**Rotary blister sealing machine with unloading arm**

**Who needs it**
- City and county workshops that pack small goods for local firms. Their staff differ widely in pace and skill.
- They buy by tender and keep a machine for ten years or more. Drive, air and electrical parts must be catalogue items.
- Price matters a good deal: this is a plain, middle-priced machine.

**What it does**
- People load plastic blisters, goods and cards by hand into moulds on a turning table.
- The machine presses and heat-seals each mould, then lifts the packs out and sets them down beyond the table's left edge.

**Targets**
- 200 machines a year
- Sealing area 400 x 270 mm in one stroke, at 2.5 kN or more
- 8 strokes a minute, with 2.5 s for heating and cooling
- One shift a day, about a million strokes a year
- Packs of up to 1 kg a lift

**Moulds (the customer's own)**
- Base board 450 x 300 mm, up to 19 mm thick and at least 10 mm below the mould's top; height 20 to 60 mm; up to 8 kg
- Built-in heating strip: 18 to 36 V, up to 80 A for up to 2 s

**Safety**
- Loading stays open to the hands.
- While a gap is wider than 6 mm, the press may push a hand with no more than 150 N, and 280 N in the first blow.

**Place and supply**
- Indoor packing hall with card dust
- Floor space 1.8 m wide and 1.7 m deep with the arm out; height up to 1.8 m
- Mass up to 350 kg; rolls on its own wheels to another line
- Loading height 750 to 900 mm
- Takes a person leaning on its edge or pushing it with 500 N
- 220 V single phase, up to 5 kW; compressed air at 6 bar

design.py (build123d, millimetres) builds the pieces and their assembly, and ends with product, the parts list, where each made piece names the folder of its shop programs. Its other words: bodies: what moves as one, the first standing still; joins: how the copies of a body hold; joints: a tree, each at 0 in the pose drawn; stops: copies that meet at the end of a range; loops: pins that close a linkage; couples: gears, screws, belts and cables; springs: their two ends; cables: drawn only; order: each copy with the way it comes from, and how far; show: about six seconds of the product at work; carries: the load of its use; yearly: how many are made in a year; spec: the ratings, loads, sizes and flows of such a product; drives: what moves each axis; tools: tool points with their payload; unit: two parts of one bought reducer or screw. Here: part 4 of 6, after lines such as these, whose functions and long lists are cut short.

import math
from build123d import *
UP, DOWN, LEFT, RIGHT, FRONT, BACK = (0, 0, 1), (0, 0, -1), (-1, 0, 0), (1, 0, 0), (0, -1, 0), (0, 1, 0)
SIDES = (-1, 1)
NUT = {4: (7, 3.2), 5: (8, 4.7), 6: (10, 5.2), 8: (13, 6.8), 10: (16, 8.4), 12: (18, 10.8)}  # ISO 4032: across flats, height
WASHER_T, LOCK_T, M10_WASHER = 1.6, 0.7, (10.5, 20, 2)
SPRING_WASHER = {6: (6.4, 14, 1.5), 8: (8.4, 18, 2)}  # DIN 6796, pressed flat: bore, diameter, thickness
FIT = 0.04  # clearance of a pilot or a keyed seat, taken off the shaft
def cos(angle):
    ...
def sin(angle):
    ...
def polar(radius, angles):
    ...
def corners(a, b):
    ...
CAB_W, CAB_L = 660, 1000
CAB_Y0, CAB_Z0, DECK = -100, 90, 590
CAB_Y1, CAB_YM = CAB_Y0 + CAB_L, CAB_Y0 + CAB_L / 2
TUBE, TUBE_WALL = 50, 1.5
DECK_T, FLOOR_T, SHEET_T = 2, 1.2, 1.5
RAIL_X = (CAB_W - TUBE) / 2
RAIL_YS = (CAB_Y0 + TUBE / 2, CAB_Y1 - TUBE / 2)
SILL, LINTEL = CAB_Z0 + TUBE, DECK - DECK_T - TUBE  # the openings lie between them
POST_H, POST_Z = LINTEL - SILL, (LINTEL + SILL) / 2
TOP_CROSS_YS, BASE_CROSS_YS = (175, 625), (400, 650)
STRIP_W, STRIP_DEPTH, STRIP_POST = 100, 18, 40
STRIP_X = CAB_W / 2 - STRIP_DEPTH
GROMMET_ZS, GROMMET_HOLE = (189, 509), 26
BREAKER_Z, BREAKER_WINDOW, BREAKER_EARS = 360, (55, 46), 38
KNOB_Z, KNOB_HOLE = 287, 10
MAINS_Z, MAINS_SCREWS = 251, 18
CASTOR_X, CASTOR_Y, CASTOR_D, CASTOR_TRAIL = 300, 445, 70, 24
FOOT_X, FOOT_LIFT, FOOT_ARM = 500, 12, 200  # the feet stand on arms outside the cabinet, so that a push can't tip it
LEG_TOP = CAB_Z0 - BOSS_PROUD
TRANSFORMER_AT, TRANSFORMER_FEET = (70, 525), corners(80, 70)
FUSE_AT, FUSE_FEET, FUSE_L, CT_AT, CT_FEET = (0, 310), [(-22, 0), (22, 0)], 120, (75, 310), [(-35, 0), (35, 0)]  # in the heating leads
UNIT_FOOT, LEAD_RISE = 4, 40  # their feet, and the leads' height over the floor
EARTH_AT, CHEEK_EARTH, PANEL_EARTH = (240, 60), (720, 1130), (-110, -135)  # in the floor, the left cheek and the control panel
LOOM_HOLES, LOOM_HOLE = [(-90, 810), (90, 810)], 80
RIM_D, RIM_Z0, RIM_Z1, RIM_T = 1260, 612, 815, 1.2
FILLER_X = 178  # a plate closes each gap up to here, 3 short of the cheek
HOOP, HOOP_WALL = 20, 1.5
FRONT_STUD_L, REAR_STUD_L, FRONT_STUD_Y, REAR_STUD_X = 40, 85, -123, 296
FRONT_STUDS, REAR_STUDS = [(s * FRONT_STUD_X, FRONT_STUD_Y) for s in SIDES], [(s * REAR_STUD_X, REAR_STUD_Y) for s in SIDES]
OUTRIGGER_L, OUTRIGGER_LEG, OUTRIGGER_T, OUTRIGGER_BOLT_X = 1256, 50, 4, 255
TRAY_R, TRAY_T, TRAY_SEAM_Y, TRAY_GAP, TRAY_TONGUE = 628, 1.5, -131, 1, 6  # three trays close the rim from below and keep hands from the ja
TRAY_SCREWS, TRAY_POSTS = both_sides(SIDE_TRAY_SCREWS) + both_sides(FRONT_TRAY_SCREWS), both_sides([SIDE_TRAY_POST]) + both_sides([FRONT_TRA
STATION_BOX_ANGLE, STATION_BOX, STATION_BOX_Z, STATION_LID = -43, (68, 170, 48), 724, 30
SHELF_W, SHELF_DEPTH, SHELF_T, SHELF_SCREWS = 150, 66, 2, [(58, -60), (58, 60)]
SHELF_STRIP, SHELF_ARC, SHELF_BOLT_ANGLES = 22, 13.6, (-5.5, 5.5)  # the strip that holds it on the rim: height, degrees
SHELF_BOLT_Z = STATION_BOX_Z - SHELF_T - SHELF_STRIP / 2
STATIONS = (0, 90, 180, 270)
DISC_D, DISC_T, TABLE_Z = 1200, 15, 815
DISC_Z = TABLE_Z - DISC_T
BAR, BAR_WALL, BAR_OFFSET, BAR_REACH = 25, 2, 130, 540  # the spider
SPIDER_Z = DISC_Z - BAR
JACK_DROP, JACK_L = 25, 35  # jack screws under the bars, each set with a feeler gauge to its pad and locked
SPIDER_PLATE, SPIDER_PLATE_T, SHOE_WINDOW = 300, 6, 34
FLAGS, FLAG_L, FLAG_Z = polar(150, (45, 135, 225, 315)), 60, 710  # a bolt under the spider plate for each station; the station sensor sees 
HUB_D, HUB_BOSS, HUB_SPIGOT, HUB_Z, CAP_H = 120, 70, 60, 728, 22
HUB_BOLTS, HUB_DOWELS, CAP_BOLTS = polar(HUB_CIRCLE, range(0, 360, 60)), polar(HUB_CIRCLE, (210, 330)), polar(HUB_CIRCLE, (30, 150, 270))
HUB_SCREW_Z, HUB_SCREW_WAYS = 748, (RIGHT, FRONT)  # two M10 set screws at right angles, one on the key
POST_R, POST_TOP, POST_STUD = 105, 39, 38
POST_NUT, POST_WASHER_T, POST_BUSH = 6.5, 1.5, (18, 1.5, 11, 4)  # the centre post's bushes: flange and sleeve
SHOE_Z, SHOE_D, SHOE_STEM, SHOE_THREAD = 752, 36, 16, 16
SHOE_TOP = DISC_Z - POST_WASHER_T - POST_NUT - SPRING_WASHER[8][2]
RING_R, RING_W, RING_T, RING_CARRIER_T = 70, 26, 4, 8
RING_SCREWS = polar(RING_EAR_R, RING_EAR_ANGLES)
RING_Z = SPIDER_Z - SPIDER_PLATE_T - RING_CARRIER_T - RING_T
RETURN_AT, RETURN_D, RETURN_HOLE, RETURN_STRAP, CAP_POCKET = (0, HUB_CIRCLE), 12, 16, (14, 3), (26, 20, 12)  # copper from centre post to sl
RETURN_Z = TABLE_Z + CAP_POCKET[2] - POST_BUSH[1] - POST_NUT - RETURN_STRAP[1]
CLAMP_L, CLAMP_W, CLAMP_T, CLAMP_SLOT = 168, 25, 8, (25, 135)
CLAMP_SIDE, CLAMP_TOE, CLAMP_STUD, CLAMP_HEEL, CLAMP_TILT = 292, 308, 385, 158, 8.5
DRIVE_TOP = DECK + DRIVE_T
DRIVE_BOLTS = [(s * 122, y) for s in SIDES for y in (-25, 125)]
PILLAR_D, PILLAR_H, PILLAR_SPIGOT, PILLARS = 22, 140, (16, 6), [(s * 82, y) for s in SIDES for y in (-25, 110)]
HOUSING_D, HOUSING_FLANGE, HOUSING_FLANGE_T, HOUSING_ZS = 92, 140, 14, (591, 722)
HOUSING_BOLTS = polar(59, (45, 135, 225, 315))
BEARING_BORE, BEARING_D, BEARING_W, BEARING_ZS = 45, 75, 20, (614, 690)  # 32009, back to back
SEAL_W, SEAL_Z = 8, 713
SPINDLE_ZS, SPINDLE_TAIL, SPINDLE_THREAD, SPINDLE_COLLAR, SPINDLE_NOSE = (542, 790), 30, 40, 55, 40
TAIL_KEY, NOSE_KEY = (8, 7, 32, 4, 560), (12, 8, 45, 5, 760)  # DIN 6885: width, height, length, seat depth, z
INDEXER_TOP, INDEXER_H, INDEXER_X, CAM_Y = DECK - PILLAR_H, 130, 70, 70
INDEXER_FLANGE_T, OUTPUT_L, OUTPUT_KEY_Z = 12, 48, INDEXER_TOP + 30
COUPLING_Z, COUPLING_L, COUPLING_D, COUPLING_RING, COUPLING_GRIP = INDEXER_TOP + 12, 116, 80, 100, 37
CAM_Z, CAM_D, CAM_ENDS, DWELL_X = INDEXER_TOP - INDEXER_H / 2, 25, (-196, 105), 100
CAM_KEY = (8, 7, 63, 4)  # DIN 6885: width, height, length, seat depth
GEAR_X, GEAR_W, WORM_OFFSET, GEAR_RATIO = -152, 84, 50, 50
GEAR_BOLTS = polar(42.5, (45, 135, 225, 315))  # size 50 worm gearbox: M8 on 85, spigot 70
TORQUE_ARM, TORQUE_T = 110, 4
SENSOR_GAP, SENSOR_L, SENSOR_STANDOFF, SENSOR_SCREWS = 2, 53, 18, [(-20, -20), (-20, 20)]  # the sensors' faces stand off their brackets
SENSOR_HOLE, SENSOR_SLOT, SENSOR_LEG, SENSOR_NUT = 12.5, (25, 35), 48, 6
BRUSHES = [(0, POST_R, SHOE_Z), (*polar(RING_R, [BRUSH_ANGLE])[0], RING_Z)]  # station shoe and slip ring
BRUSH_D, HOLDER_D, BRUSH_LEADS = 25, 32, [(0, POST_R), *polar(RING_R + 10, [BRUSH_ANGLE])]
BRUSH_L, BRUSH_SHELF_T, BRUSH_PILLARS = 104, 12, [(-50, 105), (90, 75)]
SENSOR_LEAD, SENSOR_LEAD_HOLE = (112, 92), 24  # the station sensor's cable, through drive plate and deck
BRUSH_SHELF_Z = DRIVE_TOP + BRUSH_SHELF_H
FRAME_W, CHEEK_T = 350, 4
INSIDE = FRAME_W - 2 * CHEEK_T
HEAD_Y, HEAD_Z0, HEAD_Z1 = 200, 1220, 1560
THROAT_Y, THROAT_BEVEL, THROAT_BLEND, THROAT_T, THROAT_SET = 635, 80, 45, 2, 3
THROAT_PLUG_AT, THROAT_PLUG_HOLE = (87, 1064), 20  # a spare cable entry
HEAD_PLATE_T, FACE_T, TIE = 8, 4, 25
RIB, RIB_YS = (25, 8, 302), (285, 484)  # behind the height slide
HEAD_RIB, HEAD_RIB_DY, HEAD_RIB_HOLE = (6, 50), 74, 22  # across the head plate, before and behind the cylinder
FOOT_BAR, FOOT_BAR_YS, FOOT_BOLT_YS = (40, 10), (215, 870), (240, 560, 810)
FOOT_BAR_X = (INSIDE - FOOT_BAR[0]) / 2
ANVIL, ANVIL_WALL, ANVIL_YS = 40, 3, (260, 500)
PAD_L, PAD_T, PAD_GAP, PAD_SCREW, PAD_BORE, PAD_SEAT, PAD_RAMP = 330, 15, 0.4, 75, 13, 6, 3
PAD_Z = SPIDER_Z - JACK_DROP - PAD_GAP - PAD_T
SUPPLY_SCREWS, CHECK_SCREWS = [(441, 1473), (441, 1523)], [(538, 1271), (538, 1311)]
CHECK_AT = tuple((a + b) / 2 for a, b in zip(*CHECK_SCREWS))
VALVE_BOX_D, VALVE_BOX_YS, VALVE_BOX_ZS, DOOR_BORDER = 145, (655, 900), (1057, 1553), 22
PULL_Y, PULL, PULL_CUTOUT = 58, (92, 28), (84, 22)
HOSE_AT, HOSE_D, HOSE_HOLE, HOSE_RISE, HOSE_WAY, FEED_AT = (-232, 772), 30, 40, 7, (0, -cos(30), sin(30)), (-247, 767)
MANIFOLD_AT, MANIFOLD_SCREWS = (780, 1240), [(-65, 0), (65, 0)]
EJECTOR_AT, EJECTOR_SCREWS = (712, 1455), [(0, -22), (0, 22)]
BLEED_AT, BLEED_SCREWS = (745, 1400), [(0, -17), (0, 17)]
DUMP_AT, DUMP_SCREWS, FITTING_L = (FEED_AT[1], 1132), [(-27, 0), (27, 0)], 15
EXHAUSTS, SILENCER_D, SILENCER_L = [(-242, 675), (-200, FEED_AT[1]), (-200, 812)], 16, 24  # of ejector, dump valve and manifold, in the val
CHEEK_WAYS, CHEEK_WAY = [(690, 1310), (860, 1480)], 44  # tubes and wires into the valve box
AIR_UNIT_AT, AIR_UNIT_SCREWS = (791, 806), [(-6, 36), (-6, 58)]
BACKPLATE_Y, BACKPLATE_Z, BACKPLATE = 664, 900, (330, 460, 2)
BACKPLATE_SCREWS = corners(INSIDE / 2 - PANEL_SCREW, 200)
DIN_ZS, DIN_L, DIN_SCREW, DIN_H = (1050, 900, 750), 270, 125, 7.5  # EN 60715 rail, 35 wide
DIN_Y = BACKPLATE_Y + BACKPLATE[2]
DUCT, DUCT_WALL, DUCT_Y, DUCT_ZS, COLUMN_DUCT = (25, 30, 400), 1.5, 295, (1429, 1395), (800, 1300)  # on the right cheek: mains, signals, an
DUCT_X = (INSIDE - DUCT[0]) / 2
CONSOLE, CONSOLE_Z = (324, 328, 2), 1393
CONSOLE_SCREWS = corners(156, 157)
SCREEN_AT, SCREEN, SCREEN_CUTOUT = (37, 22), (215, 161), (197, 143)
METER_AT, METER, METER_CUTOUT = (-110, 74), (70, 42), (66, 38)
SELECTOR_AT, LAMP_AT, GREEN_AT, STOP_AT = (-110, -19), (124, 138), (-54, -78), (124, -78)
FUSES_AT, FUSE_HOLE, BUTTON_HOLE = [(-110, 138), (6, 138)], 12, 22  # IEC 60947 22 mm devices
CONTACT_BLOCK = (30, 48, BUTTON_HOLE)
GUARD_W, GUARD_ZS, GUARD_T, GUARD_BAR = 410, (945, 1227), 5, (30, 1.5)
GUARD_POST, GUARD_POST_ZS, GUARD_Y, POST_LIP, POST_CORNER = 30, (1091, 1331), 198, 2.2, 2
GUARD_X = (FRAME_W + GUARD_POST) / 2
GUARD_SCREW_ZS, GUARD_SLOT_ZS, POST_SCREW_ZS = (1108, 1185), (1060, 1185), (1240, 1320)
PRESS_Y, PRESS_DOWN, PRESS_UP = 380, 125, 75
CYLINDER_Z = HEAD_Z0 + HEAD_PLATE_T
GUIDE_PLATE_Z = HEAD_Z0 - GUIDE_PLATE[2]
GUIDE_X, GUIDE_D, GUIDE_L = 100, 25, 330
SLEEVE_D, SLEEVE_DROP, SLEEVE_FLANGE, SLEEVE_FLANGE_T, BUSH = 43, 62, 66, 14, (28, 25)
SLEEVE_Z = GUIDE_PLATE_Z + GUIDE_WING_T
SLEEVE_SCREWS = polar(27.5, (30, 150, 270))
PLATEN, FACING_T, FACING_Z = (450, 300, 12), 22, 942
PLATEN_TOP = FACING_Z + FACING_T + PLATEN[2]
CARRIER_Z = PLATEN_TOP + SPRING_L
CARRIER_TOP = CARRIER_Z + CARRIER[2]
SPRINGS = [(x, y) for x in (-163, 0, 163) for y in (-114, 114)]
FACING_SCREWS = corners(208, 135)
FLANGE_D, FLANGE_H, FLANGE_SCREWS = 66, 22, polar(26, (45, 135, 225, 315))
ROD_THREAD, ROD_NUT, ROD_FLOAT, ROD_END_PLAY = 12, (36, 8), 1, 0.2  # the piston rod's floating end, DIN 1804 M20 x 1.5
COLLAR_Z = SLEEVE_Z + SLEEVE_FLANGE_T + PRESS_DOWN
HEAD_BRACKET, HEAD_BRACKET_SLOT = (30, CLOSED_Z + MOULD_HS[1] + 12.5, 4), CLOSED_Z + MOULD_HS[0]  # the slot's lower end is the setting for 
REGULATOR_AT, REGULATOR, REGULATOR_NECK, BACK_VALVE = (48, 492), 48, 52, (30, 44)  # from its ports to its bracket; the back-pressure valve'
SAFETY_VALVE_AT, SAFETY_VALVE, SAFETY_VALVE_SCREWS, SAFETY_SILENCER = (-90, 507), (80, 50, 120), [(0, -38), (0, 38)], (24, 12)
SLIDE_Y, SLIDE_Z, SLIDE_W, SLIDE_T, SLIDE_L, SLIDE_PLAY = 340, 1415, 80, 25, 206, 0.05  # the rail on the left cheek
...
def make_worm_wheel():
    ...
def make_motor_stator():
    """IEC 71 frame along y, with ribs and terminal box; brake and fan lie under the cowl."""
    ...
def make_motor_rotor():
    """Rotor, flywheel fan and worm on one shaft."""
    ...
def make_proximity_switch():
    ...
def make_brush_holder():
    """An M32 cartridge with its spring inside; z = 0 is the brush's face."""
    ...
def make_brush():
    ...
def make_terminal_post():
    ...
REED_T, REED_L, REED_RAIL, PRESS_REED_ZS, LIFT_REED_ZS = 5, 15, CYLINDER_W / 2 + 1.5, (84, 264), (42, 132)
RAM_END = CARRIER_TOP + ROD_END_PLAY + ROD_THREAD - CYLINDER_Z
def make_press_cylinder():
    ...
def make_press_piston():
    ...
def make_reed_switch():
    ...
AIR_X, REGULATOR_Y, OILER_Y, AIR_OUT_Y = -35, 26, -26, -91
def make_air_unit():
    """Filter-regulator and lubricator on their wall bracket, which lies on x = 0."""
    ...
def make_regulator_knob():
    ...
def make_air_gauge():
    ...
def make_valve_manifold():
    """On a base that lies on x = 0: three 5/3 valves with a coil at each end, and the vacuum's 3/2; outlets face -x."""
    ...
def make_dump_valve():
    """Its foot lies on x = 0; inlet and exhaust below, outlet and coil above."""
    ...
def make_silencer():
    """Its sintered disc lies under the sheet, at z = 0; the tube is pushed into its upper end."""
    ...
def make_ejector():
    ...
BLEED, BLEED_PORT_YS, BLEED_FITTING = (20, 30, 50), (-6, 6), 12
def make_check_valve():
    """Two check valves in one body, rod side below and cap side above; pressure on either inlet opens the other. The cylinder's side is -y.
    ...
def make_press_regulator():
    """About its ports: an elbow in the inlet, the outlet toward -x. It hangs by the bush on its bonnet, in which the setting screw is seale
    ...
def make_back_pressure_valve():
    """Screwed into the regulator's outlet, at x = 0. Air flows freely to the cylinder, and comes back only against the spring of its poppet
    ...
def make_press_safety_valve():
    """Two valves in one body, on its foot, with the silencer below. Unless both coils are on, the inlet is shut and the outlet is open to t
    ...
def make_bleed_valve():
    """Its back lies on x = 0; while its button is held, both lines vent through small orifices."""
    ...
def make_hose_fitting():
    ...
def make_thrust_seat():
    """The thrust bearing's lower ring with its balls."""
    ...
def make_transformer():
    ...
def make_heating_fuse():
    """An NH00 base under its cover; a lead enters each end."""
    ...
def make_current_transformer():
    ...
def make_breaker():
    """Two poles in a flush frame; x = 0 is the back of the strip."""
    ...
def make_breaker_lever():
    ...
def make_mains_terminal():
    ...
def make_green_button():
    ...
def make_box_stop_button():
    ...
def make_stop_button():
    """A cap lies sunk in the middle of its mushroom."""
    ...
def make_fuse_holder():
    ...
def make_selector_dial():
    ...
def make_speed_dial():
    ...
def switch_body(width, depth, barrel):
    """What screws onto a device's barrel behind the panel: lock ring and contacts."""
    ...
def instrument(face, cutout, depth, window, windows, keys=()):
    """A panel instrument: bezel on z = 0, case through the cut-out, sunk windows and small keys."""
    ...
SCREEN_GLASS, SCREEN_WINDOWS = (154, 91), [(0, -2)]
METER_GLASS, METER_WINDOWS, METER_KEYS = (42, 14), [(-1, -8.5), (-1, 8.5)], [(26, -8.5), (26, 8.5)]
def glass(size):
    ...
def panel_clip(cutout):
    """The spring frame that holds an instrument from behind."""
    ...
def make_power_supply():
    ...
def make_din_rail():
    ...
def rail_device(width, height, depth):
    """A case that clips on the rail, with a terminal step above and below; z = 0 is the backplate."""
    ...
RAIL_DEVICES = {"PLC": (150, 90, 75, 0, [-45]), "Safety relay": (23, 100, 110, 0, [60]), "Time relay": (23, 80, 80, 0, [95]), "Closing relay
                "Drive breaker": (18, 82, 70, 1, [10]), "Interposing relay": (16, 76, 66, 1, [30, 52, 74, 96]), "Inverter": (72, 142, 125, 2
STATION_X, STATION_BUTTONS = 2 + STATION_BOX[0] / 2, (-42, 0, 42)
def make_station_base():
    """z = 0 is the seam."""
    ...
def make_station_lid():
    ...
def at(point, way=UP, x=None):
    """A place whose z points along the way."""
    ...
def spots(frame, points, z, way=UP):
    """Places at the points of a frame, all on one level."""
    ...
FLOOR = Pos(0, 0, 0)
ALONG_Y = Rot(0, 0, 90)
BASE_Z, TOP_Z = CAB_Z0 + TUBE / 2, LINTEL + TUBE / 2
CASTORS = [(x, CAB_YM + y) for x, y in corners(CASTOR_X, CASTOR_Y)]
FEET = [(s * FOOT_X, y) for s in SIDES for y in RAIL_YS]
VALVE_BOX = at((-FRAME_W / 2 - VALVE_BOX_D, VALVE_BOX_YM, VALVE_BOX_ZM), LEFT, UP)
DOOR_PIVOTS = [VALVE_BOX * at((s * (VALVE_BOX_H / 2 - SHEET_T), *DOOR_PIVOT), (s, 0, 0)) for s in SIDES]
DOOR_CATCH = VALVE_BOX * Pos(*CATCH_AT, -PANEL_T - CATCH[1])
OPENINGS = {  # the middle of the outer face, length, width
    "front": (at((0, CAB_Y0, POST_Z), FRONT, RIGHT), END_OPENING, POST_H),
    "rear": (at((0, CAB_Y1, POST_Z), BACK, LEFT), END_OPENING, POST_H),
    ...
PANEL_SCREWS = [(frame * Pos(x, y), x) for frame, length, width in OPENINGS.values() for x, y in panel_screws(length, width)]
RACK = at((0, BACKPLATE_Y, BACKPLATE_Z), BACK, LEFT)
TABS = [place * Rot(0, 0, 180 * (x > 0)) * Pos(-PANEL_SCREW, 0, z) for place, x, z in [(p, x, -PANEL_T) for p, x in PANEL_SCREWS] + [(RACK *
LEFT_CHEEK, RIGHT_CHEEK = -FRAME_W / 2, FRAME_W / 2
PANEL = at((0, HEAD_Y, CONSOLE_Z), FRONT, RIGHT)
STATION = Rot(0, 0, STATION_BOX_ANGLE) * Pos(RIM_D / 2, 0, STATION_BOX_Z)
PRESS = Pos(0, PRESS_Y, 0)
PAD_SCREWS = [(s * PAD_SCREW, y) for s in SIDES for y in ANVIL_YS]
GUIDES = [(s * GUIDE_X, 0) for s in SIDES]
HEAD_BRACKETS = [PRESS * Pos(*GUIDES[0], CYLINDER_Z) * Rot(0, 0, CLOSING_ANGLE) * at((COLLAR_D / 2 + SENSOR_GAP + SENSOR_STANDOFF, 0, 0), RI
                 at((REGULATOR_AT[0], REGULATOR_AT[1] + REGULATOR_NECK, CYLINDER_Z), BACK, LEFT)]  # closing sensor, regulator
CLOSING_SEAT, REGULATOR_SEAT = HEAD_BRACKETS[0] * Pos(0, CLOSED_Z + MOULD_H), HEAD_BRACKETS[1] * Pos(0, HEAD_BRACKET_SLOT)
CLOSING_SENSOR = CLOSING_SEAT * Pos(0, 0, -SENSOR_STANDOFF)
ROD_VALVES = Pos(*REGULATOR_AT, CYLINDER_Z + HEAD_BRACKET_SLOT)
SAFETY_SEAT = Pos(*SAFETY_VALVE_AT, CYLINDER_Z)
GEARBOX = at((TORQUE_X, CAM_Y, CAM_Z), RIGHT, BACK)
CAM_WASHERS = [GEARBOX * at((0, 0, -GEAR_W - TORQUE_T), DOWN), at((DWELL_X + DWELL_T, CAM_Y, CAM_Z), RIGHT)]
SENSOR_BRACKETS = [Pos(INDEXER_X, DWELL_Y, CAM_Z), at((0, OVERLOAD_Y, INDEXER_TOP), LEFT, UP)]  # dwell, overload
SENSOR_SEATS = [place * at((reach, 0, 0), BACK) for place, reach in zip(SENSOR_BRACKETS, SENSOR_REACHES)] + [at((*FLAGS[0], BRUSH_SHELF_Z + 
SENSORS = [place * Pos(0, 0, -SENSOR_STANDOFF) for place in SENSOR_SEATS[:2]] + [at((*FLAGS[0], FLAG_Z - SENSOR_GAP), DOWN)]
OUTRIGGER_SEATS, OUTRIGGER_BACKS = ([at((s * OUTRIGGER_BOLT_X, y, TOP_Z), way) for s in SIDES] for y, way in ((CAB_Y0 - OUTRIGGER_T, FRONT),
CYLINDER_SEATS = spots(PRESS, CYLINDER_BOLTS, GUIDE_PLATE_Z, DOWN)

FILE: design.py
SPIDER_BEAMS = [Pos(0, s * BAR_OFFSET, SPIDER_Z + BAR / 2) for s in SIDES]
SPIDER_ARMS = [Pos(x, 0, SPIDER_Z + BAR / 2) * Rot(0, 0, a) for x, a in corners(BAR_OFFSET, 90)]
JACKS = [bar * Pos(s * y, 0, -BAR / 2) for bars, sides in ((SPIDER_BEAMS, SIDES), (SPIDER_ARMS, [1])) for bar in bars for s in sides for y in ANVIL_YS]
POSTS = polar(POST_R, STATIONS)
PLATE_UNDERSIDE = SPIDER_Z - SPIDER_PLATE_T
RETURN_SEATS = [Pos(*RETURN_AT, RETURN_Z + RETURN_STRAP[1]), at((*RETURN_AT, RING_Z), DOWN)]
SHELF_BOLTS = [Rot(0, 0, STATION_BOX_ANGLE + a) * at((RIM_D / 2, 0, SHELF_BOLT_Z), RIGHT, BACK) for a in SHELF_BOLT_ANGLES]
FLOOR_SCREWS = moved(FUSE_FEET, FUSE_AT) + moved(CT_FEET, CT_AT)
DUCTS = [*(at((DUCT_X, DUCT_Y, z), BACK, RIGHT) for z in DUCT_ZS), at((DUCT_X, *COLUMN_DUCT), DOWN, RIGHT)]
LINE_LOOP = [(-118, -80, 1303), (-75, -98, 1319), (-20, -134, 1298), (28, -169, 1242), (61, -199, 1168), (67, -207, 1142), (52, -236, 1036), (5, -250, 992)]  # from the chain down to the cup plate
LOOP_TIES = [ARM * at(b, (Vector(b) - a).normalized() + (Vector(c) - b).normalized()) * Rot(90, 0, 0) for a, b, c in (LINE_LOOP[k - 1:k + 2] for k in (1, 5, 6))]
CLAMPS = [Rot(0, 0, a) * Pos(CLAMP_TOE, s * CLAMP_SIDE, TABLE_Z) * Rot(0, -CLAMP_TILT, 0) for a in STATIONS for s in SIDES]
CLAMP_RISE = sin(CLAMP_TILT) / cos(CLAMP_TILT)
HEEL_Z = BOLT_HEAD[6] - (CLAMP_HEEL - NUT[6][0] / 2) * CLAMP_RISE
WING_Z = TABLE_Z + (CLAMP_STUD - CLAMP_TOE + 4.5) * CLAMP_RISE + CLAMP_T / cos(CLAMP_TILT)
HANDWHEEL = Pos(SLIDE_X, SLIDE_Y, SLIDE_TOP) * Rot(0, 0, WHEEL_ANGLE)
SLIDE = Pos(SADDLE_X, SLIDE_Y, SLIDE_Z)
SLIDE_SEATS = [at((-INSIDE / 2, SLIDE_Y + y, SLIDE_Z + z), RIGHT) for y, z in SLIDE_BOLTS]
HOSE_CLIP = Pos(PIVOT[0], CLIP_Y, BOOM_Z - TUBE / 2) * Rot(0, 0, CLIP_ANGLE)
EARTHS = [(Pos(*EARTH_AT, SILL), FLOOR_T), (at((LEFT_CHEEK, *CHEEK_EARTH), RIGHT), CHEEK_T)]  # place, wall
SLIDER = ARM * Pos(CARRIAGE_U, ROD_V, BEAM_Z)
LIFTER = ARM * Pos(CARRIAGE_U, LIFT_V, LIFT_ZS[0])
AIR_UNIT = Pos(LEFT_CHEEK, *AIR_UNIT_AT)
FLOOR_TOP = SILL + FLOOR_T
TRANSFORMER_BOLTS = moved(TRANSFORMER_FEET, TRANSFORMER_AT)
GUARD_NUTS = [at((s * GUARD_X, GUARD_Y, z), FRONT, RIGHT) for s in SIDES for z in GUARD_SCREW_ZS]
POST_NUTS = [at((s * FRAME_W / 2, GUARD_Y + GUARD_POST / 2, z), (-s, 0, 0), BACK) for s in SIDES for z in POST_SCREW_ZS]
REEDS = ([PRESS * at((0, -REED_RAIL, CYLINDER_Z + z), FRONT, RIGHT) for z in PRESS_REED_ZS] + [ARM * at((u, BEAM_V + BEAM_T / 2, BEAM_Z - BEAM_H / 2), DOWN, BACK) for u in TRAVERSE_REED_US]
         + [LIFTER * at((-LIFT_BODY[0] / 2, 0, z), LEFT, BACK) for z in LIFT_REED_ZS])  # press, traverse, lift


def on_rail(name):
    width, height, depth, rail, places = RAIL_DEVICES[name]
    device = rail_device(width, height, depth)
    return [at((x, DIN_Y, DIN_ZS[rail]), BACK, LEFT) * device for x in places]


def copies(piece, places):
    return [place * piece for place in places]


if __name__ == "__main__":
    assembly = Compound(children=[
        # cabinet
        *copies(make_base_side_rail(), [Pos(s * RAIL_X, CAB_YM, BASE_Z) * Rot(0, 0, 90 * s) for s in SIDES]),  # Base side rail
        *copies(make_base_end_rail(), [Pos(0, y, BASE_Z) * Rot(0, 0, a) for y, a in zip(RAIL_YS, (0, 180))]),  # Base end rail
        *copies(make_top_side_rail(), [Pos(s * RAIL_X, CAB_YM, TOP_Z) * Rot(0, 0, 90 * s) for s in SIDES]),  # Top side rail
        Pos(0, RAIL_YS[0], TOP_Z) * make_top_front_rail(),  # Top front rail
        *copies(make_outrigger_sleeve(), [at((s * OUTRIGGER_BOLT_X, CAB_Y0 + TUBE_WALL, TOP_Z), BACK) for s in SIDES]),  # Outrigger sleeve
        *copies(make_crush_sleeve(), spots(FLOOR, REAR_STUDS, LINTEL)),  # Crush sleeve
        Pos(0, RAIL_YS[1], TOP_Z) * Rot(0, 0, 180) * make_top_rear_rail(),  # Top rear rail
        *copies(make_corner_post(), [at((s * RAIL_X, y, POST_Z), (0, -t, 0), UP) for s in SIDES for y, t in zip(RAIL_YS, (1, -1))]),  # Corner post
        at(((CAB_W - STRIP_POST) / 2, (STRIP_W + STRIP_POST) / 2, POST_Z), RIGHT, UP) * make_strip_post(),  # Strip post
        *copies(make_cross_rail(), [Pos(0, y, BASE_Z) for y in BASE_CROSS_YS] + [Pos(0, y, TOP_Z) for y in TOP_CROSS_YS]),  # Cross rail
        *copies(make_foot_arm(), [Pos(s * (CAB_W + FOOT_ARM) / 2, y, BASE_Z) * Rot(0, 0, 90 - 90 * s) for s in SIDES for y in RAIL_YS]),  # Foot arm
        *copies(make_leg_boss(), spots(FLOOR, CASTORS + FEET, LEG_TOP)),  # Leg boss
        Pos(0, 0, DECK) * make_deck(),  # Deck
        Pos(0, CAB_YM, SILL) * make_cabinet_floor(),  # Cabinet floor
        Pos(STRIP_X, 0, 0) * make_mains_strip(),  # Mains strip
        *copies(make_panel_tab(), TABS),  # Panel tab
        *copies(make_end_panel(), [OPENINGS[k][0] for k in ("front", "rear")]),  # End panel
        OPENINGS["left"][0] * make_left_panel(),  # Left panel
        OPENINGS["right"][0] * make_right_panel(),  # Right panel
        *copies(button_screw(5, 8), [place for place, _ in PANEL_SCREWS]),  # Panel screw
        *copies(make_castor_fork(), [Pos(x, y, LEG_TOP) for x, y in CASTORS]),  # Castor fork
        *copies(make_castor_wheel(), [Pos(x + CASTOR_TRAIL, y, CASTOR_D / 2) for x, y in CASTORS]),  # Castor wheel
        *copies(make_levelling_foot(), spots(FLOOR, FEET, FOOT_LIFT)),  # Levelling foot
        *copies(nut(12), spots(FLOOR, FEET, LEG_TOP, DOWN)),  # Foot nut
        # mains and heating supply
        Pos(*TRANSFORMER_AT, FLOOR_TOP) * make_transformer(),  # Heating transformer
        *copies(hex_bolt(8, 16), spots(FLOOR, TRANSFORMER_BOLTS, FLOOR_TOP + 3)),  # Transformer bolt
        *copies(nut(8), spots(FLOOR, TRANSFORMER_BOLTS, SILL, DOWN)),  # Transformer nut
        Pos(*FUSE_AT, FLOOR_TOP) * make_heating_fuse(),  # Heating fuse
        Pos(*CT_AT, FLOOR_TOP) * make_current_transformer(),  # Current transformer
        *copies(cap_screw(5, 12), spots(FLOOR, FLOOR_SCREWS, FLOOR_TOP + UNIT_FOOT)),  # Floor screw
        *copies(nut(5), spots(FLOOR, FLOOR_SCREWS, SILL, DOWN)),  # Floor nut
        *copies(hex_bolt(6, 16), [place * Rot(180, 0, 0) for place, _ in EARTHS]),  # Earth bolt
        *copies(ring(6.4, 11, LOCK_T), [place * Pos(0, 0, wall) for place, wall in EARTHS]),  # Earth lock washer
        *copies(nut(6), [place * Pos(0, 0, wall + LOCK_T) for place, wall in EARTHS]),  # Earth nut
        *copies(edge_bush(LOOM_HOLE, DECK_T), spots(FLOOR, LOOM_HOLES, DECK - DECK_T)),  # Loom grommet
        Pos(STRIP_X - SHEET_T, 0, BREAKER_Z) * make_breaker(),  # Circuit breaker
        Pos(STRIP_X - SHEET_T, 0, BREAKER_Z) * make_breaker_lever(),  # Breaker lever
        Pos(STRIP_X - SHEET_T, 0, MAINS_Z) * make_mains_terminal(),  # Mains terminal
        *copies(button_screw(4, 10), [at((STRIP_X, s * y, z), RIGHT) for y, z in ((BREAKER_EARS, BREAKER_Z), (MAINS_SCREWS, MAINS_Z)) for s in SIDES]),  # Strip screw
        at((STRIP_X, 0, KNOB_Z), RIGHT, BACK) * make_speed_dial(),  # Speed dial
        at((STRIP_X - SHEET_T, 0, KNOB_Z), RIGHT, BACK) * switch_body(24, 28, KNOB_HOLE),  # Speed potentiometer
        *copies(make_grommet(), [at((STRIP_X, 0, z), RIGHT) for z in GROMMET_ZS] + [at((*FEED_AT, VALVE_BOX_ZS[0]), DOWN)]),  # Grommet
        # table drive
        Pos(0, 0, DECK) * make_drive_plate(),  # Drive plate
        *copies(make_lead_bush(), spots(FLOOR, BRUSH_LEADS + [SENSOR_LEAD], DECK)),  # Lead bush
        *copies(hex_bolt(10, 25), spots(FLOOR, DRIVE_BOLTS, DRIVE_TOP)),  # Drive plate bolt
        *copies(nut(10), spots(FLOOR, DRIVE_BOLTS, DECK - DECK_T, DOWN)),  # Drive plate nut
        Pos(0, 0, DRIVE_TOP) * make_bearing_housing(),  # Bearing housing
        *copies(ring(8.4, 16, WASHER_T), spots(FLOOR, HOUSING_BOLTS, DRIVE_TOP + HOUSING_FLANGE_T)),  # Housing washer
        *copies(cap_screw(8, 25), spots(FLOOR, HOUSING_BOLTS, DRIVE_TOP + HOUSING_FLANGE_T + WASHER_T)),  # Housing screw
        *copies(make_bearing_cup(), [at((0, 0, z), way) for z, way in zip(BEARING_ZS, (DOWN, UP))]),  # Bearing cup
        *copies(make_bearing_cone(), [at((0, 0, z), way) for z, way in zip(BEARING_ZS, (DOWN, UP))]),  # Bearing cone
        Pos(0, 0, SEAL_Z) * make_lip_seal(),  # Lip seal
        Pos(0, 0, HUB_Z) * make_spindle(),  # Spindle
        at((0, 0, BEARING_ZS[0] - BEARING_W), DOWN) * ring(SPINDLE_THREAD, 58, 11),  # Spindle nut
        *copies(parallel_key(*TAIL_KEY[:3]), [Pos(SPINDLE_TAIL / 2 - TAIL_KEY[3], 0, z) for z in (TAIL_KEY[4], OUTPUT_KEY_Z)]),  # Tail key
        Pos(SPINDLE_NOSE / 2 - NOSE_KEY[3], 0, NOSE_KEY[4]) * parallel_key(*NOSE_KEY[:3]),  # Nose key
        Pos(0, 0, COUPLING_Z) * make_safety_coupling(),  # Safety coupling
        *copies(make_pillar(), spots(FLOOR, PILLARS, INDEXER_TOP)),  # Pillar
        *copies(ring(8.4, 24, 2), spots(FLOOR, PILLARS, DRIVE_TOP)),  # Pillar washer
        *copies(cap_screw(8, 25), spots(FLOOR, PILLARS, INDEXER_TOP - INDEXER_FLANGE_T, DOWN) + spots(FLOOR, PILLARS, DRIVE_TOP + 2)),  # Pillar screw
        *copies(make_shelf_spacer(), spots(FLOOR, BRUSH_PILLARS, DRIVE_TOP)),  # Shelf spacer
        *copies(ring(8.4, 24, 2), spots(FLOOR, BRUSH_PILLARS, BRUSH_SHELF_Z + BRUSH_SHELF_T)),  # Shelf washer
        *copies(cap_screw(8, 100), spots(FLOOR, BRUSH_PILLARS, BRUSH_SHELF_Z + BRUSH_SHELF_T + 2)),  # Shelf screw
        Pos(0, 0, CAM_Z) * make_indexer_case(),  # Indexer case
        Pos(0, 0, CAM_Z) * make_indexer_turret(),  # Indexer turret
        Pos(0, CAM_Y, CAM_Z) * make_indexer_cam(),  # Indexer cam
        at((GEAR_X, CAM_Y, CAM_Z + CAM_D / 2 - CAM_KEY[3]), RIGHT, UP) * parallel_key(*CAM_KEY[:3]),  # Camshaft key
        Pos(GEAR_X, CAM_Y, CAM_Z) * make_gearbox_case(),  # Gearbox case
        Pos(GEAR_X, CAM_Y, CAM_Z) * make_worm_wheel(),  # Worm wheel
        Pos(GEAR_X, CAM_Y, CAM_Z - WORM_OFFSET) * make_motor_stator(),  # Motor stator
        Pos(GEAR_X, CAM_Y, CAM_Z - WORM_OFFSET) * make_motor_rotor(),  # Motor rotor
        GEARBOX * make_torque_arm(),  # Torque arm
        *copies(cap_screw(8, 16), spots(GEARBOX, GEAR_BOLTS, TORQUE_T)),  # Torque arm screw
        GEARBOX * Pos(-TORQUE_ARM, 0, TORQUE_T) * make_torque_spacer(),  # Torque spacer
        GEARBOX * at((-TORQUE_ARM, 0, 0), DOWN) * cap_screw(8, 55),  # Anchor screw
        *copies(make_end_washer(), CAM_WASHERS),  # End washer
        at((DWELL_X, CAM_Y, CAM_Z), RIGHT, BACK) * make_dwell_cam(),  # Dwell cam
        *copies(ring(8.7, 13.5, 2.5), [place * Pos(0, 0, TORQUE_T) for place in CAM_WASHERS]),  # Camshaft lock washer
        *copies(cap_screw(8, 20), [place * Pos(0, 0, TORQUE_T + 2.5) for place in CAM_WASHERS]),  # Camshaft screw
        *copies(make_sensor_bracket(), SENSOR_BRACKETS),  # Sensor bracket
        *copies(cap_screw(5, 10), [place * at((FACE_T, y, z), RIGHT) for place in SENSOR_BRACKETS for y, z in SENSOR_SCREWS]),  # Sensor screw
        SENSORS[0] * make_proximity_switch(),  # Dwell sensor
        SENSORS[1] * make_proximity_switch(),  # Overload sensor
        SENSORS[2] * make_proximity_switch(),  # Station sensor
        *copies(nut(12, height=SENSOR_NUT), [place * at((0, 0, z), way) for place, wall in zip(SENSOR_SEATS, (FACE_T, FACE_T, BRUSH_SHELF_T)) for z, way in ((0, DOWN), (wall, UP))]),  # Sensor nut
        Pos(0, 0, BRUSH_SHELF_Z) * make_brush_shelf(),  # Brush shelf
        *copies(make_brush_holder(), [Pos(b) for b in BRUSHES]),  # Brush holder
        *copies(make_brush(), [Pos(b) for b in BRUSHES]),  # Brush
        *copies(nut(HOLDER_D, 36, 6), spots(FLOOR, [b[:2] for b in BRUSHES], BRUSH_SHELF_Z + BRUSH_SHELF_T) + spots(FLOOR, [b[:2] for b in BRUSHES], BRUSH_SHELF_Z, DOWN)),  # Brush holder nut
        # C-frame
        Pos(-INSIDE / 2, CAB_Y1, DECK) * make_left_cheek(),  # Left cheek
        Pos(INSIDE / 2, CAB_Y1, DECK) * make_right_cheek(),  # Right cheek
        PRESS * Pos(0, 0, HEAD_Z0) * make_head_plate(),  # Head plate
        *copies(make_head_rib(), [Pos(0, PRESS_Y + s * HEAD_RIB_DY, CYLINDER_Z) for s in SIDES]),  # Head rib
        *copies(make_head_bracket(), HEAD_BRACKETS),  # Head bracket
        *copies(make_cheek_rib(), [Pos(-INSIDE / 2, y, CYLINDER_Z) for y in RIB_YS]),  # Cheek rib
        *copies(edge_bush(CHEEK_WAY, CHEEK_T), [at((LEFT_CHEEK, *way), RIGHT) for way in CHEEK_WAYS]),  # Cheek grommet
        Pos(0, THROAT_Y, DECK) * make_throat_sheet(),  # Throat sheet
        at((THROAT_PLUG_AT[0], THROAT_Y + THROAT_SET, THROAT_PLUG_AT[1]), FRONT) * make_throat_plug(),  # Throat plug
        PANEL * make_head_face(),  # Head face
        *copies(make_tie_tube(), [at((0, CAB_Y1 - TIE / 2, z), BACK, RIGHT) for z in (DECK + TIE / 2, HEAD_Z1 - TIE / 2)]),  # Tie tube
        *copies(make_anvil(), [Pos(0, y, PAD_Z - ANVIL / 2) for y in ANVIL_YS]),  # Anvil
        *copies(make_foot_bar(), [Pos(s * FOOT_BAR_X, FOOT_BAR_YS[0], DECK) for s in SIDES]),  # Foot bar
        *copies(hex_bolt(10, 12), spots(FLOOR, [(s * FOOT_BAR_X, y) for s in SIDES for y in FOOT_BOLT_YS], DECK - DECK_T, DOWN)),  # Frame bolt
        *copies(rivet_nut(6), spots(FLOOR, PAD_SCREWS, PAD_Z, DOWN)),  # Pad rivet nut
        *copies(make_support_pad(), [Pos(0, y, PAD_Z) for y in ANVIL_YS]),  # Support pad
        *copies(ring(6.4, 12, WASHER_T), spots(FLOOR, PAD_SCREWS, PAD_Z + PAD_SEAT)),  # Pad washer
        *copies(cap_screw(6, 20), spots(FLOOR, PAD_SCREWS, PAD_Z + PAD_SEAT + WASHER_T)),  # Pad screw
        OPENINGS["top"][0] * make_top_cover(),  # Top cover
        OPENINGS["back"][0] * make_back_cover(),  # Back cover
        VALVE_BOX * make_valve_box(),  # Valve box
        *copies(make_pivot_bush(), DOOR_PIVOTS),  # Pivot bush
        *copies(make_pivot_screw(), [place * Pos(0, 0, -0.5) for place in DOOR_PIVOTS]),  # Pivot screw
        DOOR_CATCH * make_catch_bracket(),  # Catch bracket
        DOOR_CATCH * make_door_magnet(),  # Door magnet
        VALVE_BOX * make_valve_door(),  # Valve door
        VALVE_BOX * Pos(0, PULL_Y) * make_door_pull(),  # Door pull
        # table
        Pos(0, 0, HUB_Z) * make_table_hub(),  # Table hub
        *copies(stud(10, 12), [at(Vector(0, 0, HUB_SCREW_Z) + Vector(way) * (tip + 12), way) for way, tip in zip(HUB_SCREW_WAYS, (SPINDLE_NOSE / 2 + NOSE_KEY[1] - NOSE_KEY[3], (SPINDLE_NOSE - FIT) / 2))]),  # Hub set screw
        Pos(0, 0, SPIDER_Z) * make_spider_plate(),  # Spider plate
        *copies(make_spider_beam(), SPIDER_BEAMS),  # Spider beam
        *copies(make_spider_link(), [Pos(s * BAR_OFFSET, 0, SPIDER_Z + BAR / 2) * ALONG_Y for s in SIDES]),  # Spider link
        *copies(make_spider_arm(), SPIDER_ARMS),  # Spider arm
        *copies(rivet_nut(8), JACKS),  # Jack rivet nut
        *copies(nut(8), [place * Rot(180, 0, 0) for place in JACKS]),  # Jack nut
        *copies(hex_bolt(8, JACK_L), [place * at((0, 0, BOLT_HEAD[8] - JACK_DROP), DOWN) for place in JACKS]),  # Jack screw
        *copies(nut(8), spots(FLOOR, FLAGS, PLATE_UNDERSIDE, DOWN)),  # Flag nut

        *copies(hex_bolt(8, FLAG_L), spots(FLOOR, FLAGS, FLAG_Z + BOLT_HEAD[8], DOWN)),  # Flag bolt
        *copies(make_dowel(), spots(FLOOR, HUB_DOWELS, PLATE_UNDERSIDE)),  # Hub dowel
        Pos(0, 0, DISC_Z) * make_table_disc(),  # Table disc
        Pos(0, 0, TABLE_Z) * make_hub_cap(),  # Hub cap
        *copies(ring(8.4, 16, WASHER_T), spots(FLOOR, HUB_BOLTS + CAP_BOLTS, PLATE_UNDERSIDE, DOWN)),  # Hub washer
        *copies(cap_screw(8, 25), spots(FLOOR, HUB_BOLTS, PLATE_UNDERSIDE - WASHER_T, DOWN)),  # Hub screw
        *copies(cap_screw(8, 60), spots(FLOOR, CAP_BOLTS, PLATE_UNDERSIDE - WASHER_T, DOWN)),  # Hub cap screw
        *copies(rivet_nut(5), spots(FLOOR, polar(BAR_OFFSET, STATIONS), DISC_Z, DOWN) + [HOSE_CLIP]),  # Rivet nut
        *copies(button_screw(5, 25), spots(FLOOR, polar(BAR_OFFSET, STATIONS), TABLE_Z)),  # Disc screw
        Pos(0, 0, RING_Z + RING_T) * make_ring_carrier(),  # Ring carrier
        Pos(0, 0, RING_Z) * make_slip_ring(),  # Slip ring
        *copies(sunk_screw(4, 20), spots(FLOOR, RING_SCREWS, RING_Z, DOWN)),  # Ring screw
        *copies(make_terminal_post(), spots(FLOOR, POSTS, TABLE_Z) + [Pos(0, 0, TABLE_Z + CAP_H + POST_BUSH[1])]),  # Terminal post
        *copies(make_post_bush(), [Pos(0, 0, TABLE_Z + CAP_H), at((0, 0, TABLE_Z + CAP_POCKET[2]), DOWN)]),  # Post bush
        *copies(ring(8.4, 16, POST_WASHER_T), spots(FLOOR, POSTS, DISC_Z, DOWN)),  # Post washer
        *copies(nut(8, height=POST_NUT), spots(FLOOR, POSTS, DISC_Z - POST_WASHER_T, DOWN) + [Pos(0, 0, RETURN_Z + RETURN_STRAP[1]), at((0, 0, RETURN_Z - SPRING_WASHER[8][2]), DOWN)]),  # Post nut
        *copies(ring(*SPRING_WASHER[8]), spots(FLOOR, POSTS, SHOE_TOP) + [at((0, 0, RETURN_Z), DOWN)]),  # Post spring washer
        *copies(make_contact_shoe(), spots(FLOOR, POSTS, SHOE_Z)),  # Contact shoe
        Pos(0, 0, RETURN_Z) * make_return_strap(),  # Return strap
        Pos(*RETURN_AT, RING_Z + RING_T) * make_return_rod(),  # Return rod
        *copies(ring(*SPRING_WASHER[6]), RETURN_SEATS),  # Return spring washer
        *copies(hex_bolt(6, 16), [place * Pos(0, 0, SPRING_WASHER[6][2]) for place in RETURN_SEATS]),  # Return screw
        *copies(make_clamp_strap(), CLAMPS),  # Clamp strap
        *copies(hex_bolt(6, 25), [clamp * at((CLAMP_HEEL, 0, HEEL_Z), DOWN, BACK) for clamp in CLAMPS]),  # Heel screw
        *copies(stud(6, 50), spots(FLOOR, CLAMP_STUDS, DISC_Z + 50)),  # Clamp stud
        *copies(nut(6), spots(FLOOR, CLAMP_STUDS, TABLE_Z)),  # Clamp stud nut
        *copies(make_wing_nut(), spots(FLOOR, CLAMP_STUDS, WING_Z)),  # Wing nut
        # rim
        Pos(0, CAB_Y0, DECK) * make_outrigger(),  # Outrigger
        *copies(ring(*M10_WASHER), OUTRIGGER_SEATS + OUTRIGGER_BACKS),  # Outrigger washer
        *copies(hex_bolt(10, 70), [place * Pos(0, 0, M10_WASHER[2]) for place in OUTRIGGER_SEATS]),  # Outrigger bolt
        *copies(nut(10), [place * Pos(0, 0, M10_WASHER[2]) for place in OUTRIGGER_BACKS]),  # Outrigger nut
        Pos(0, 0, RIM_Z0) * make_rim_skin(),  # Rim skin
        *copies(make_rim_filler(), [at((s * (SKIN_END_X + FILLER_X) / 2, SKIN_END_Y, RIM_Z0), FRONT, RIGHT) for s in SIDES]),  # Rim filler
        Pos(0, 0, RIM_Z1 - HOOP / 2) * make_top_hoop(),  # Top hoop
        Pos(0, 0, RIM_Z0 + HOOP / 2) * make_bottom_hoop(),  # Bottom hoop
        *copies(stud(8, FRONT_STUD_L), spots(FLOOR, FRONT_STUDS, RIM_Z0)),  # Front rim stud
        *copies(stud(8, REAR_STUD_L), spots(FLOOR, REAR_STUDS, RIM_Z0)),  # Rear rim stud
        *copies(nut(8), spots(FLOOR, FRONT_STUDS + REAR_STUDS, DECK) + spots(FLOOR, FRONT_STUDS, DECK - OUTRIGGER_T, DOWN) + spots(FLOOR, REAR_STUDS, LINTEL, DOWN)),  # Rim nut
        Pos(0, 0, RIM_Z0) * make_left_tray(),  # Left tray
        Pos(0, 0, RIM_Z0) * make_right_tray(),  # Right tray
        Pos(0, 0, RIM_Z0) * make_front_tray(),  # Front tray
        *copies(rivet_nut(5), spots(FLOOR, TRAY_SCREWS, RIM_Z0)),  # Tray rivet nut
        *copies(button_screw(5, 12), spots(FLOOR, TRAY_SCREWS, RIM_Z0 - TRAY_T, DOWN)),  # Tray screw
        *copies(make_tray_standoff(), spots(FLOOR, TRAY_POSTS, RIM_Z0, DOWN)),  # Tray standoff
        *copies(button_screw(5, 12), spots(FLOOR, TRAY_POSTS, DECK - OUTRIGGER_T, DOWN)),  # Standoff screw
        STATION * make_station_shelf(),  # Station shelf
        Rot(0, 0, STATION_BOX_ANGLE) * Pos(0, 0, STATION_BOX_Z - SHELF_T - SHELF_STRIP) * make_shelf_strip(),  # Shelf strip
        *copies(button_screw(5, 12), [place * Pos(0, 0, SHELF_T) for place in SHELF_BOLTS]),  # Shelf strip screw
        *copies(nut(5), [place * at((0, 0, -RIM_T), DOWN) for place in SHELF_BOLTS]),  # Shelf strip nut
        STATION * Pos(0, 0, STATION_BOX[2]) * make_station_base(),  # Button box
        STATION * Pos(0, 0, STATION_BOX[2]) * make_station_lid(),  # Button box lid
        *copies(make_green_button(), spots(STATION, [(STATION_X, y) for y in STATION_BUTTONS[:2]], STATION_BOX[2] + STATION_LID)),  # Box button
        STATION * Pos(STATION_X, STATION_BUTTONS[2], STATION_BOX[2] + STATION_LID) * make_box_stop_button(),  # Box stop button
        *copies(button_screw(4, 10), spots(STATION, SHELF_SCREWS, -SHELF_T, DOWN)),  # Button box screw
        # press
        PRESS * Pos(0, 0, CYLINDER_Z) * make_press_cylinder(),  # Press cylinder
        PRESS * Pos(0, 0, CYLINDER_Z) * make_press_piston(),  # Press piston
        PRESS * Pos(0, 0, GUIDE_PLATE_Z) * make_guide_plate(),  # Guide plate
        *copies(ring(*M10_WASHER), CYLINDER_SEATS),  # Cylinder washer
        *copies(cap_screw(10, 35), [place * Pos(0, 0, M10_WASHER[2]) for place in CYLINDER_SEATS]),  # Cylinder screw
        *copies(make_guide_sleeve(), spots(PRESS, GUIDES, SLEEVE_Z)),  # Guide sleeve
        *copies(ring(GUIDE_D + 0.06, BUSH[0] + 0.04, BUSH[1]), spots(PRESS, GUIDES, SLEEVE_Z - SLEEVE_DROP) + spots(PRESS, GUIDES, SLEEVE_Z + SLEEVE_FLANGE_T, DOWN)),  # Guide bush
        *copies(cap_screw(5, 20), [place for guide in GUIDES for place in spots(PRESS, moved(SLEEVE_SCREWS, guide), SLEEVE_Z + SLEEVE_FLANGE_T)]),  # Sleeve screw
        *copies(make_guide_rod(), spots(PRESS, GUIDES, CARRIER_TOP)),  # Guide rod
        *copies(make_stop_collar(), spots(PRESS, GUIDES, COLLAR_Z)),  # Stop collar
        PRESS * Pos(0, 0, CARRIER_TOP) * make_ram_flange(),  # Ram flange
        PRESS * at((0, 0, CYLINDER_Z + RAM_END), DOWN) * ring(20, *ROD_NUT),  # Rod nut
        PRESS * Pos(0, 0, CARRIER_Z) * make_carrier(),  # Carrier
        *copies(cap_screw(6, 30), spots(PRESS, FLANGE_SCREWS, CARRIER_Z, DOWN)),  # Flange screw
        *copies(cap_screw(10, 30), spots(PRESS, GUIDES, CARRIER_Z, DOWN)),  # Guide rod screw
        PRESS * Pos(0, 0, PLATEN_TOP) * make_platen(),  # Platen
        PRESS * Pos(0, 0, FACING_Z) * make_platen_facing(),  # Platen facing
        *copies(sunk_screw(6, 50), spots(PRESS, FACING_SCREWS, FACING_Z, DOWN)),  # Facing screw
        *copies(nut(6), spots(PRESS, FACING_SCREWS, PLATEN_TOP)),  # Facing nut
        *copies(make_platen_stud(), spots(PRESS, SPRINGS, PLATEN_TOP)),  # Platen stud
        *copies(make_platen_spring(), spots(PRESS, SPRINGS, PLATEN_TOP)),  # Platen spring
        *copies(nut(10), spots(PRESS, SPRINGS, CARRIER_TOP)),  # Levelling nut
        # safe closing
        CLOSING_SENSOR * make_proximity_switch(),  # Closing sensor
        *copies(nut(12, height=SENSOR_NUT), [CLOSING_SEAT * at((0, 0, z), way) for z, way in ((0, DOWN), (HEAD_BRACKET[2], UP))]),  # Closing sensor nut
        SAFETY_SEAT * make_press_safety_valve(),  # Press safety valve
        *copies(cap_screw(5, 12), spots(SAFETY_SEAT, SAFETY_VALVE_SCREWS, UNIT_FOOT)),  # Safety valve screw
        ROD_VALVES * make_press_regulator(),  # Press regulator
        REGULATOR_SEAT * Pos(0, 0, HEAD_BRACKET[2]) * nut(12, height=SENSOR_NUT),  # Regulator nut
        ROD_VALVES * Pos(-REGULATOR / 2, 0) * make_back_pressure_valve(),  # Back-pressure valve
        # guard
        *copies(make_guard_post(), [Pos(s * GUARD_X, GUARD_Y + GUARD_POST / 2, GUARD_POST_ZS[0]) for s in SIDES]),  # Guard post
        *copies(make_slot_nut(), [place * Pos(0, 0, -POST_LIP) for place in GUARD_NUTS + POST_NUTS]),  # Slot nut
        *copies(cap_screw(6, 12), [place * Pos(0, 0, CHEEK_T) for place in POST_NUTS]),  # Guard post screw
        at((0, GUARD_Y, GUARD_ZS[0]), FRONT, RIGHT) * make_guard(),  # Guard
        *copies(make_guard_bar(), [at((0, GUARD_Y - GUARD_T, z - s * GUARD_BAR[0] / 2), FRONT, RIGHT) for s, z in zip(SIDES, GUARD_ZS)]),  # Guard bar
        *copies(ring(6.4, 18, WASHER_T), [place * Pos(0, 0, GUARD_T) for place in GUARD_NUTS]),  # Guard washer
        *copies(button_screw(6, 14), [place * Pos(0, 0, GUARD_T + WASHER_T) for place in GUARD_NUTS]),  # Guard screw
        # control panel
        PANEL * make_control_panel(),  # Control panel
        *copies(button_screw(4, 8), spots(PANEL, CONSOLE_SCREWS, CONSOLE[2])),  # Control panel screw
        PANEL * Pos(*SCREEN_AT, CONSOLE[2]) * instrument(SCREEN, SCREEN_CUTOUT, 36, SCREEN_GLASS, SCREEN_WINDOWS),  # Touch screen
        *copies(glass(SCREEN_GLASS), spots(PANEL, moved(SCREEN_WINDOWS, SCREEN_AT), CONSOLE[2])),  # Screen glass
        PANEL * Pos(*SCREEN_AT) * panel_clip(SCREEN_CUTOUT),  # Screen clip
        PANEL * Pos(*METER_AT, CONSOLE[2]) * instrument(METER, METER_CUTOUT, 66, METER_GLASS, METER_WINDOWS, METER_KEYS),  # Heating meter
        *copies(glass(METER_GLASS), spots(PANEL, moved(METER_WINDOWS, METER_AT), CONSOLE[2])),  # Meter glass
        PANEL * Pos(*METER_AT) * panel_clip(METER_CUTOUT),  # Meter clip
        PANEL * Pos(*SELECTOR_AT, CONSOLE[2]) * make_selector_dial(),  # Selector dial
        PANEL * Pos(*SELECTOR_AT) * switch_body(56, 76, BUTTON_HOLE),  # Selector switch
        PANEL * Pos(*LAMP_AT, CONSOLE[2]) * make_green_button(),  # Run lamp
        PANEL * Pos(*GREEN_AT, CONSOLE[2]) * make_green_button(),  # Power button
        PANEL * Pos(*STOP_AT, CONSOLE[2]) * make_stop_button(),  # Stop button
        PANEL * Pos(*LAMP_AT) * switch_body(*CONTACT_BLOCK),  # Lamp holder
        PANEL * Pos(*GREEN_AT) * switch_body(*CONTACT_BLOCK),  # Power contacts
        PANEL * Pos(*STOP_AT) * switch_body(*CONTACT_BLOCK),  # Stop contacts
        *copies(make_fuse_holder(), spots(PANEL, FUSES_AT, CONSOLE[2])),  # Fuse holder
        *copies(nut(FUSE_HOLE, 15, 4), spots(PANEL, FUSES_AT, 0, DOWN)),  # Fuse holder nut
        PANEL * at((*PANEL_EARTH, CONSOLE[2]), DOWN) * make_earth_stud(),  # Panel earth stud
        PANEL * at((*PANEL_EARTH, 0), DOWN) * nut(4),  # Panel earth nut
        # controls in the column and the head
        RACK * make_backplate(),  # Backplate
        *copies(button_screw(5, 8), spots(RACK, BACKPLATE_SCREWS, BACKPLATE[2])),  # Backplate screw
        *copies(make_clinch_nut(), [at((s * DIN_SCREW, BACKPLATE_Y, z), FRONT) for z in DIN_ZS for s in SIDES]),  # Clinch nut
        *copies(make_din_rail(), [at((0, DIN_Y, z), BACK, LEFT) for z in DIN_ZS]),  # DIN rail
        *copies(button_screw(4, 6), [at((s * DIN_SCREW, DIN_Y + 1, z), BACK) for z in DIN_ZS for s in SIDES]),  # Rail screw
        *on_rail("PLC"),  # PLC
        *on_rail("Safety relay"),  # Safety relay
        *on_rail("Time relay"),  # Time relay
        *on_rail("Closing relay"),  # Closing relay
        *on_rail("Contactor"),  # Contactor
        *on_rail("Drive breaker"),  # Drive breaker
        *on_rail("Interposing relay"),  # Interposing relay
        *on_rail("Inverter"),  # Inverter
        *on_rail("Terminal row"),  # Terminal row
        *copies(make_wiring_duct(), DUCTS),  # Wiring duct
        Pos(INSIDE / 2, *map(lambda a, b: (a + b) / 2, *SUPPLY_SCREWS)) * make_power_supply(),  # Power supply
        Pos(INSIDE / 2, *CHECK_AT) * make_check_valve(),  # Check valve
        *copies(cap_screw(4, 10), [at((RIGHT_CHEEK, y, z), RIGHT) for y, z in SUPPLY_SCREWS + CHECK_SCREWS]),  # Cheek screw
        # air
        AIR_UNIT * make_air_unit(),  # Air unit
        AIR_UNIT * Pos(AIR_X, REGULATOR_Y, 0) * make_regulator_knob(),  # Regulator knob
        AIR_UNIT * at((AIR_X - 21, REGULATOR_Y, 0), LEFT) * make_air_gauge(),  # Air gauge
        *copies(cap_screw(5, 12), [AIR_UNIT * at((-3, y, z), LEFT) for y, z in AIR_UNIT_SCREWS]),  # Air unit screw
        *copies(nut(5), [AIR_UNIT * at((CHEEK_T, y, z), RIGHT) for y, z in AIR_UNIT_SCREWS]),  # Air unit nut
        Pos(LEFT_CHEEK, *MANIFOLD_AT) * make_valve_manifold(),  # Valve manifold
        *copies(cap_screw(4, 30), [at((LEFT_CHEEK - 24, y, z), LEFT) for y, z in moved(MANIFOLD_SCREWS, MANIFOLD_AT)]),  # Manifold screw
        Pos(LEFT_CHEEK, *EJECTOR_AT) * make_ejector(),  # Vacuum ejector
        *copies(cap_screw(4, 25), [at((LEFT_CHEEK - 20, y, z), LEFT) for y, z in moved(EJECTOR_SCREWS, EJECTOR_AT)]),  # Ejector screw
        Pos(LEFT_CHEEK, *BLEED_AT) * make_bleed_valve(),  # Bleed valve
        *copies(cap_screw(4, 25), [at((LEFT_CHEEK - BLEED[0], y, z), LEFT) for y, z in moved(BLEED_SCREWS, BLEED_AT)]),  # Bleed valve screw
        Pos(LEFT_CHEEK, *DUMP_AT) * make_dump_valve(),  # Dump valve
        *copies(cap_screw(4, 8), [at((LEFT_CHEEK - UNIT_FOOT, y, z), LEFT) for y, z in moved(DUMP_SCREWS, DUMP_AT)]),  # Dump valve screw
        *copies(make_silencer(), spots(FLOOR, EXHAUSTS, VALVE_BOX_ZS[0])),  # Silencer
        *copies(nut(SILENCER_D, 22, 5), spots(FLOOR, EXHAUSTS, VALVE_BOX_ZS[0] + SHEET_T)),  # Silencer nut
        Pos(*HOSE_AT, VALVE_BOX_ZS[1]) * make_hose_fitting(),  # Hose fitting
        at((*HOSE_AT, VALVE_BOX_ZS[1] - SHEET_T), DOWN) * nut(HOSE_HOLE, 46, 6),  # Hose fitting nut
        *copies(make_reed_switch(), REEDS),  # Reed switch
        *copies(cap_screw(3, 10), [place * Pos(0, 0, REED_T) for place in REEDS]),  # Reed switch screw
        # height slide
        Pos(SLIDE_X, SLIDE_Y, SLIDE_Z) * make_slide_rail(),  # Slide rail
        *copies(ring(8.4, 24, 2), SLIDE_SEATS),  # Slide rail washer
        *copies(hex_bolt(8, 16), [place * Pos(0, 0, 2) for place in SLIDE_SEATS]),  # Slide rail bolt
        SLIDE * make_saddle(),  # Saddle
        SLIDE * make_front_gib(),  # Front gib
        SLIDE * make_rear_gib(),  # Rear gib
        *copies(hex_bolt(6, 35), [SLIDE * at((-SADDLE[0], y, z), LEFT) for y, z in GIB_BOLTS]),  # Gib screw
        *copies(stud(6, 25), [SLIDE * at((GIB_SET_X, -(SLIDE_W + GIB_SIDE) / 2 - 25, z), FRONT) for z in GIB_SET_DZ]),  # Gib adjuster
        *copies(nut(6), [SLIDE * at((GIB_SET_X, -SADDLE[1] / 2, z), FRONT, UP) for z in GIB_SET_DZ]),  # Adjuster nut
        *copies(cap_screw(8, SLIDE_LOCK_L), [SLIDE * at((-SLIDE_LOCK_L, y, z), LEFT) for y, z in SLIDE_LOCKS]),  # Slide lock screw
        Pos(SLIDE_X, SLIDE_Y, SLIDE_Z) * make_lift_nut(),  # Lift nut
        Pos(SLIDE_X, SLIDE_Y, SLIDE_TOP) * make_thrust_seat(),  # Thrust bearing seat
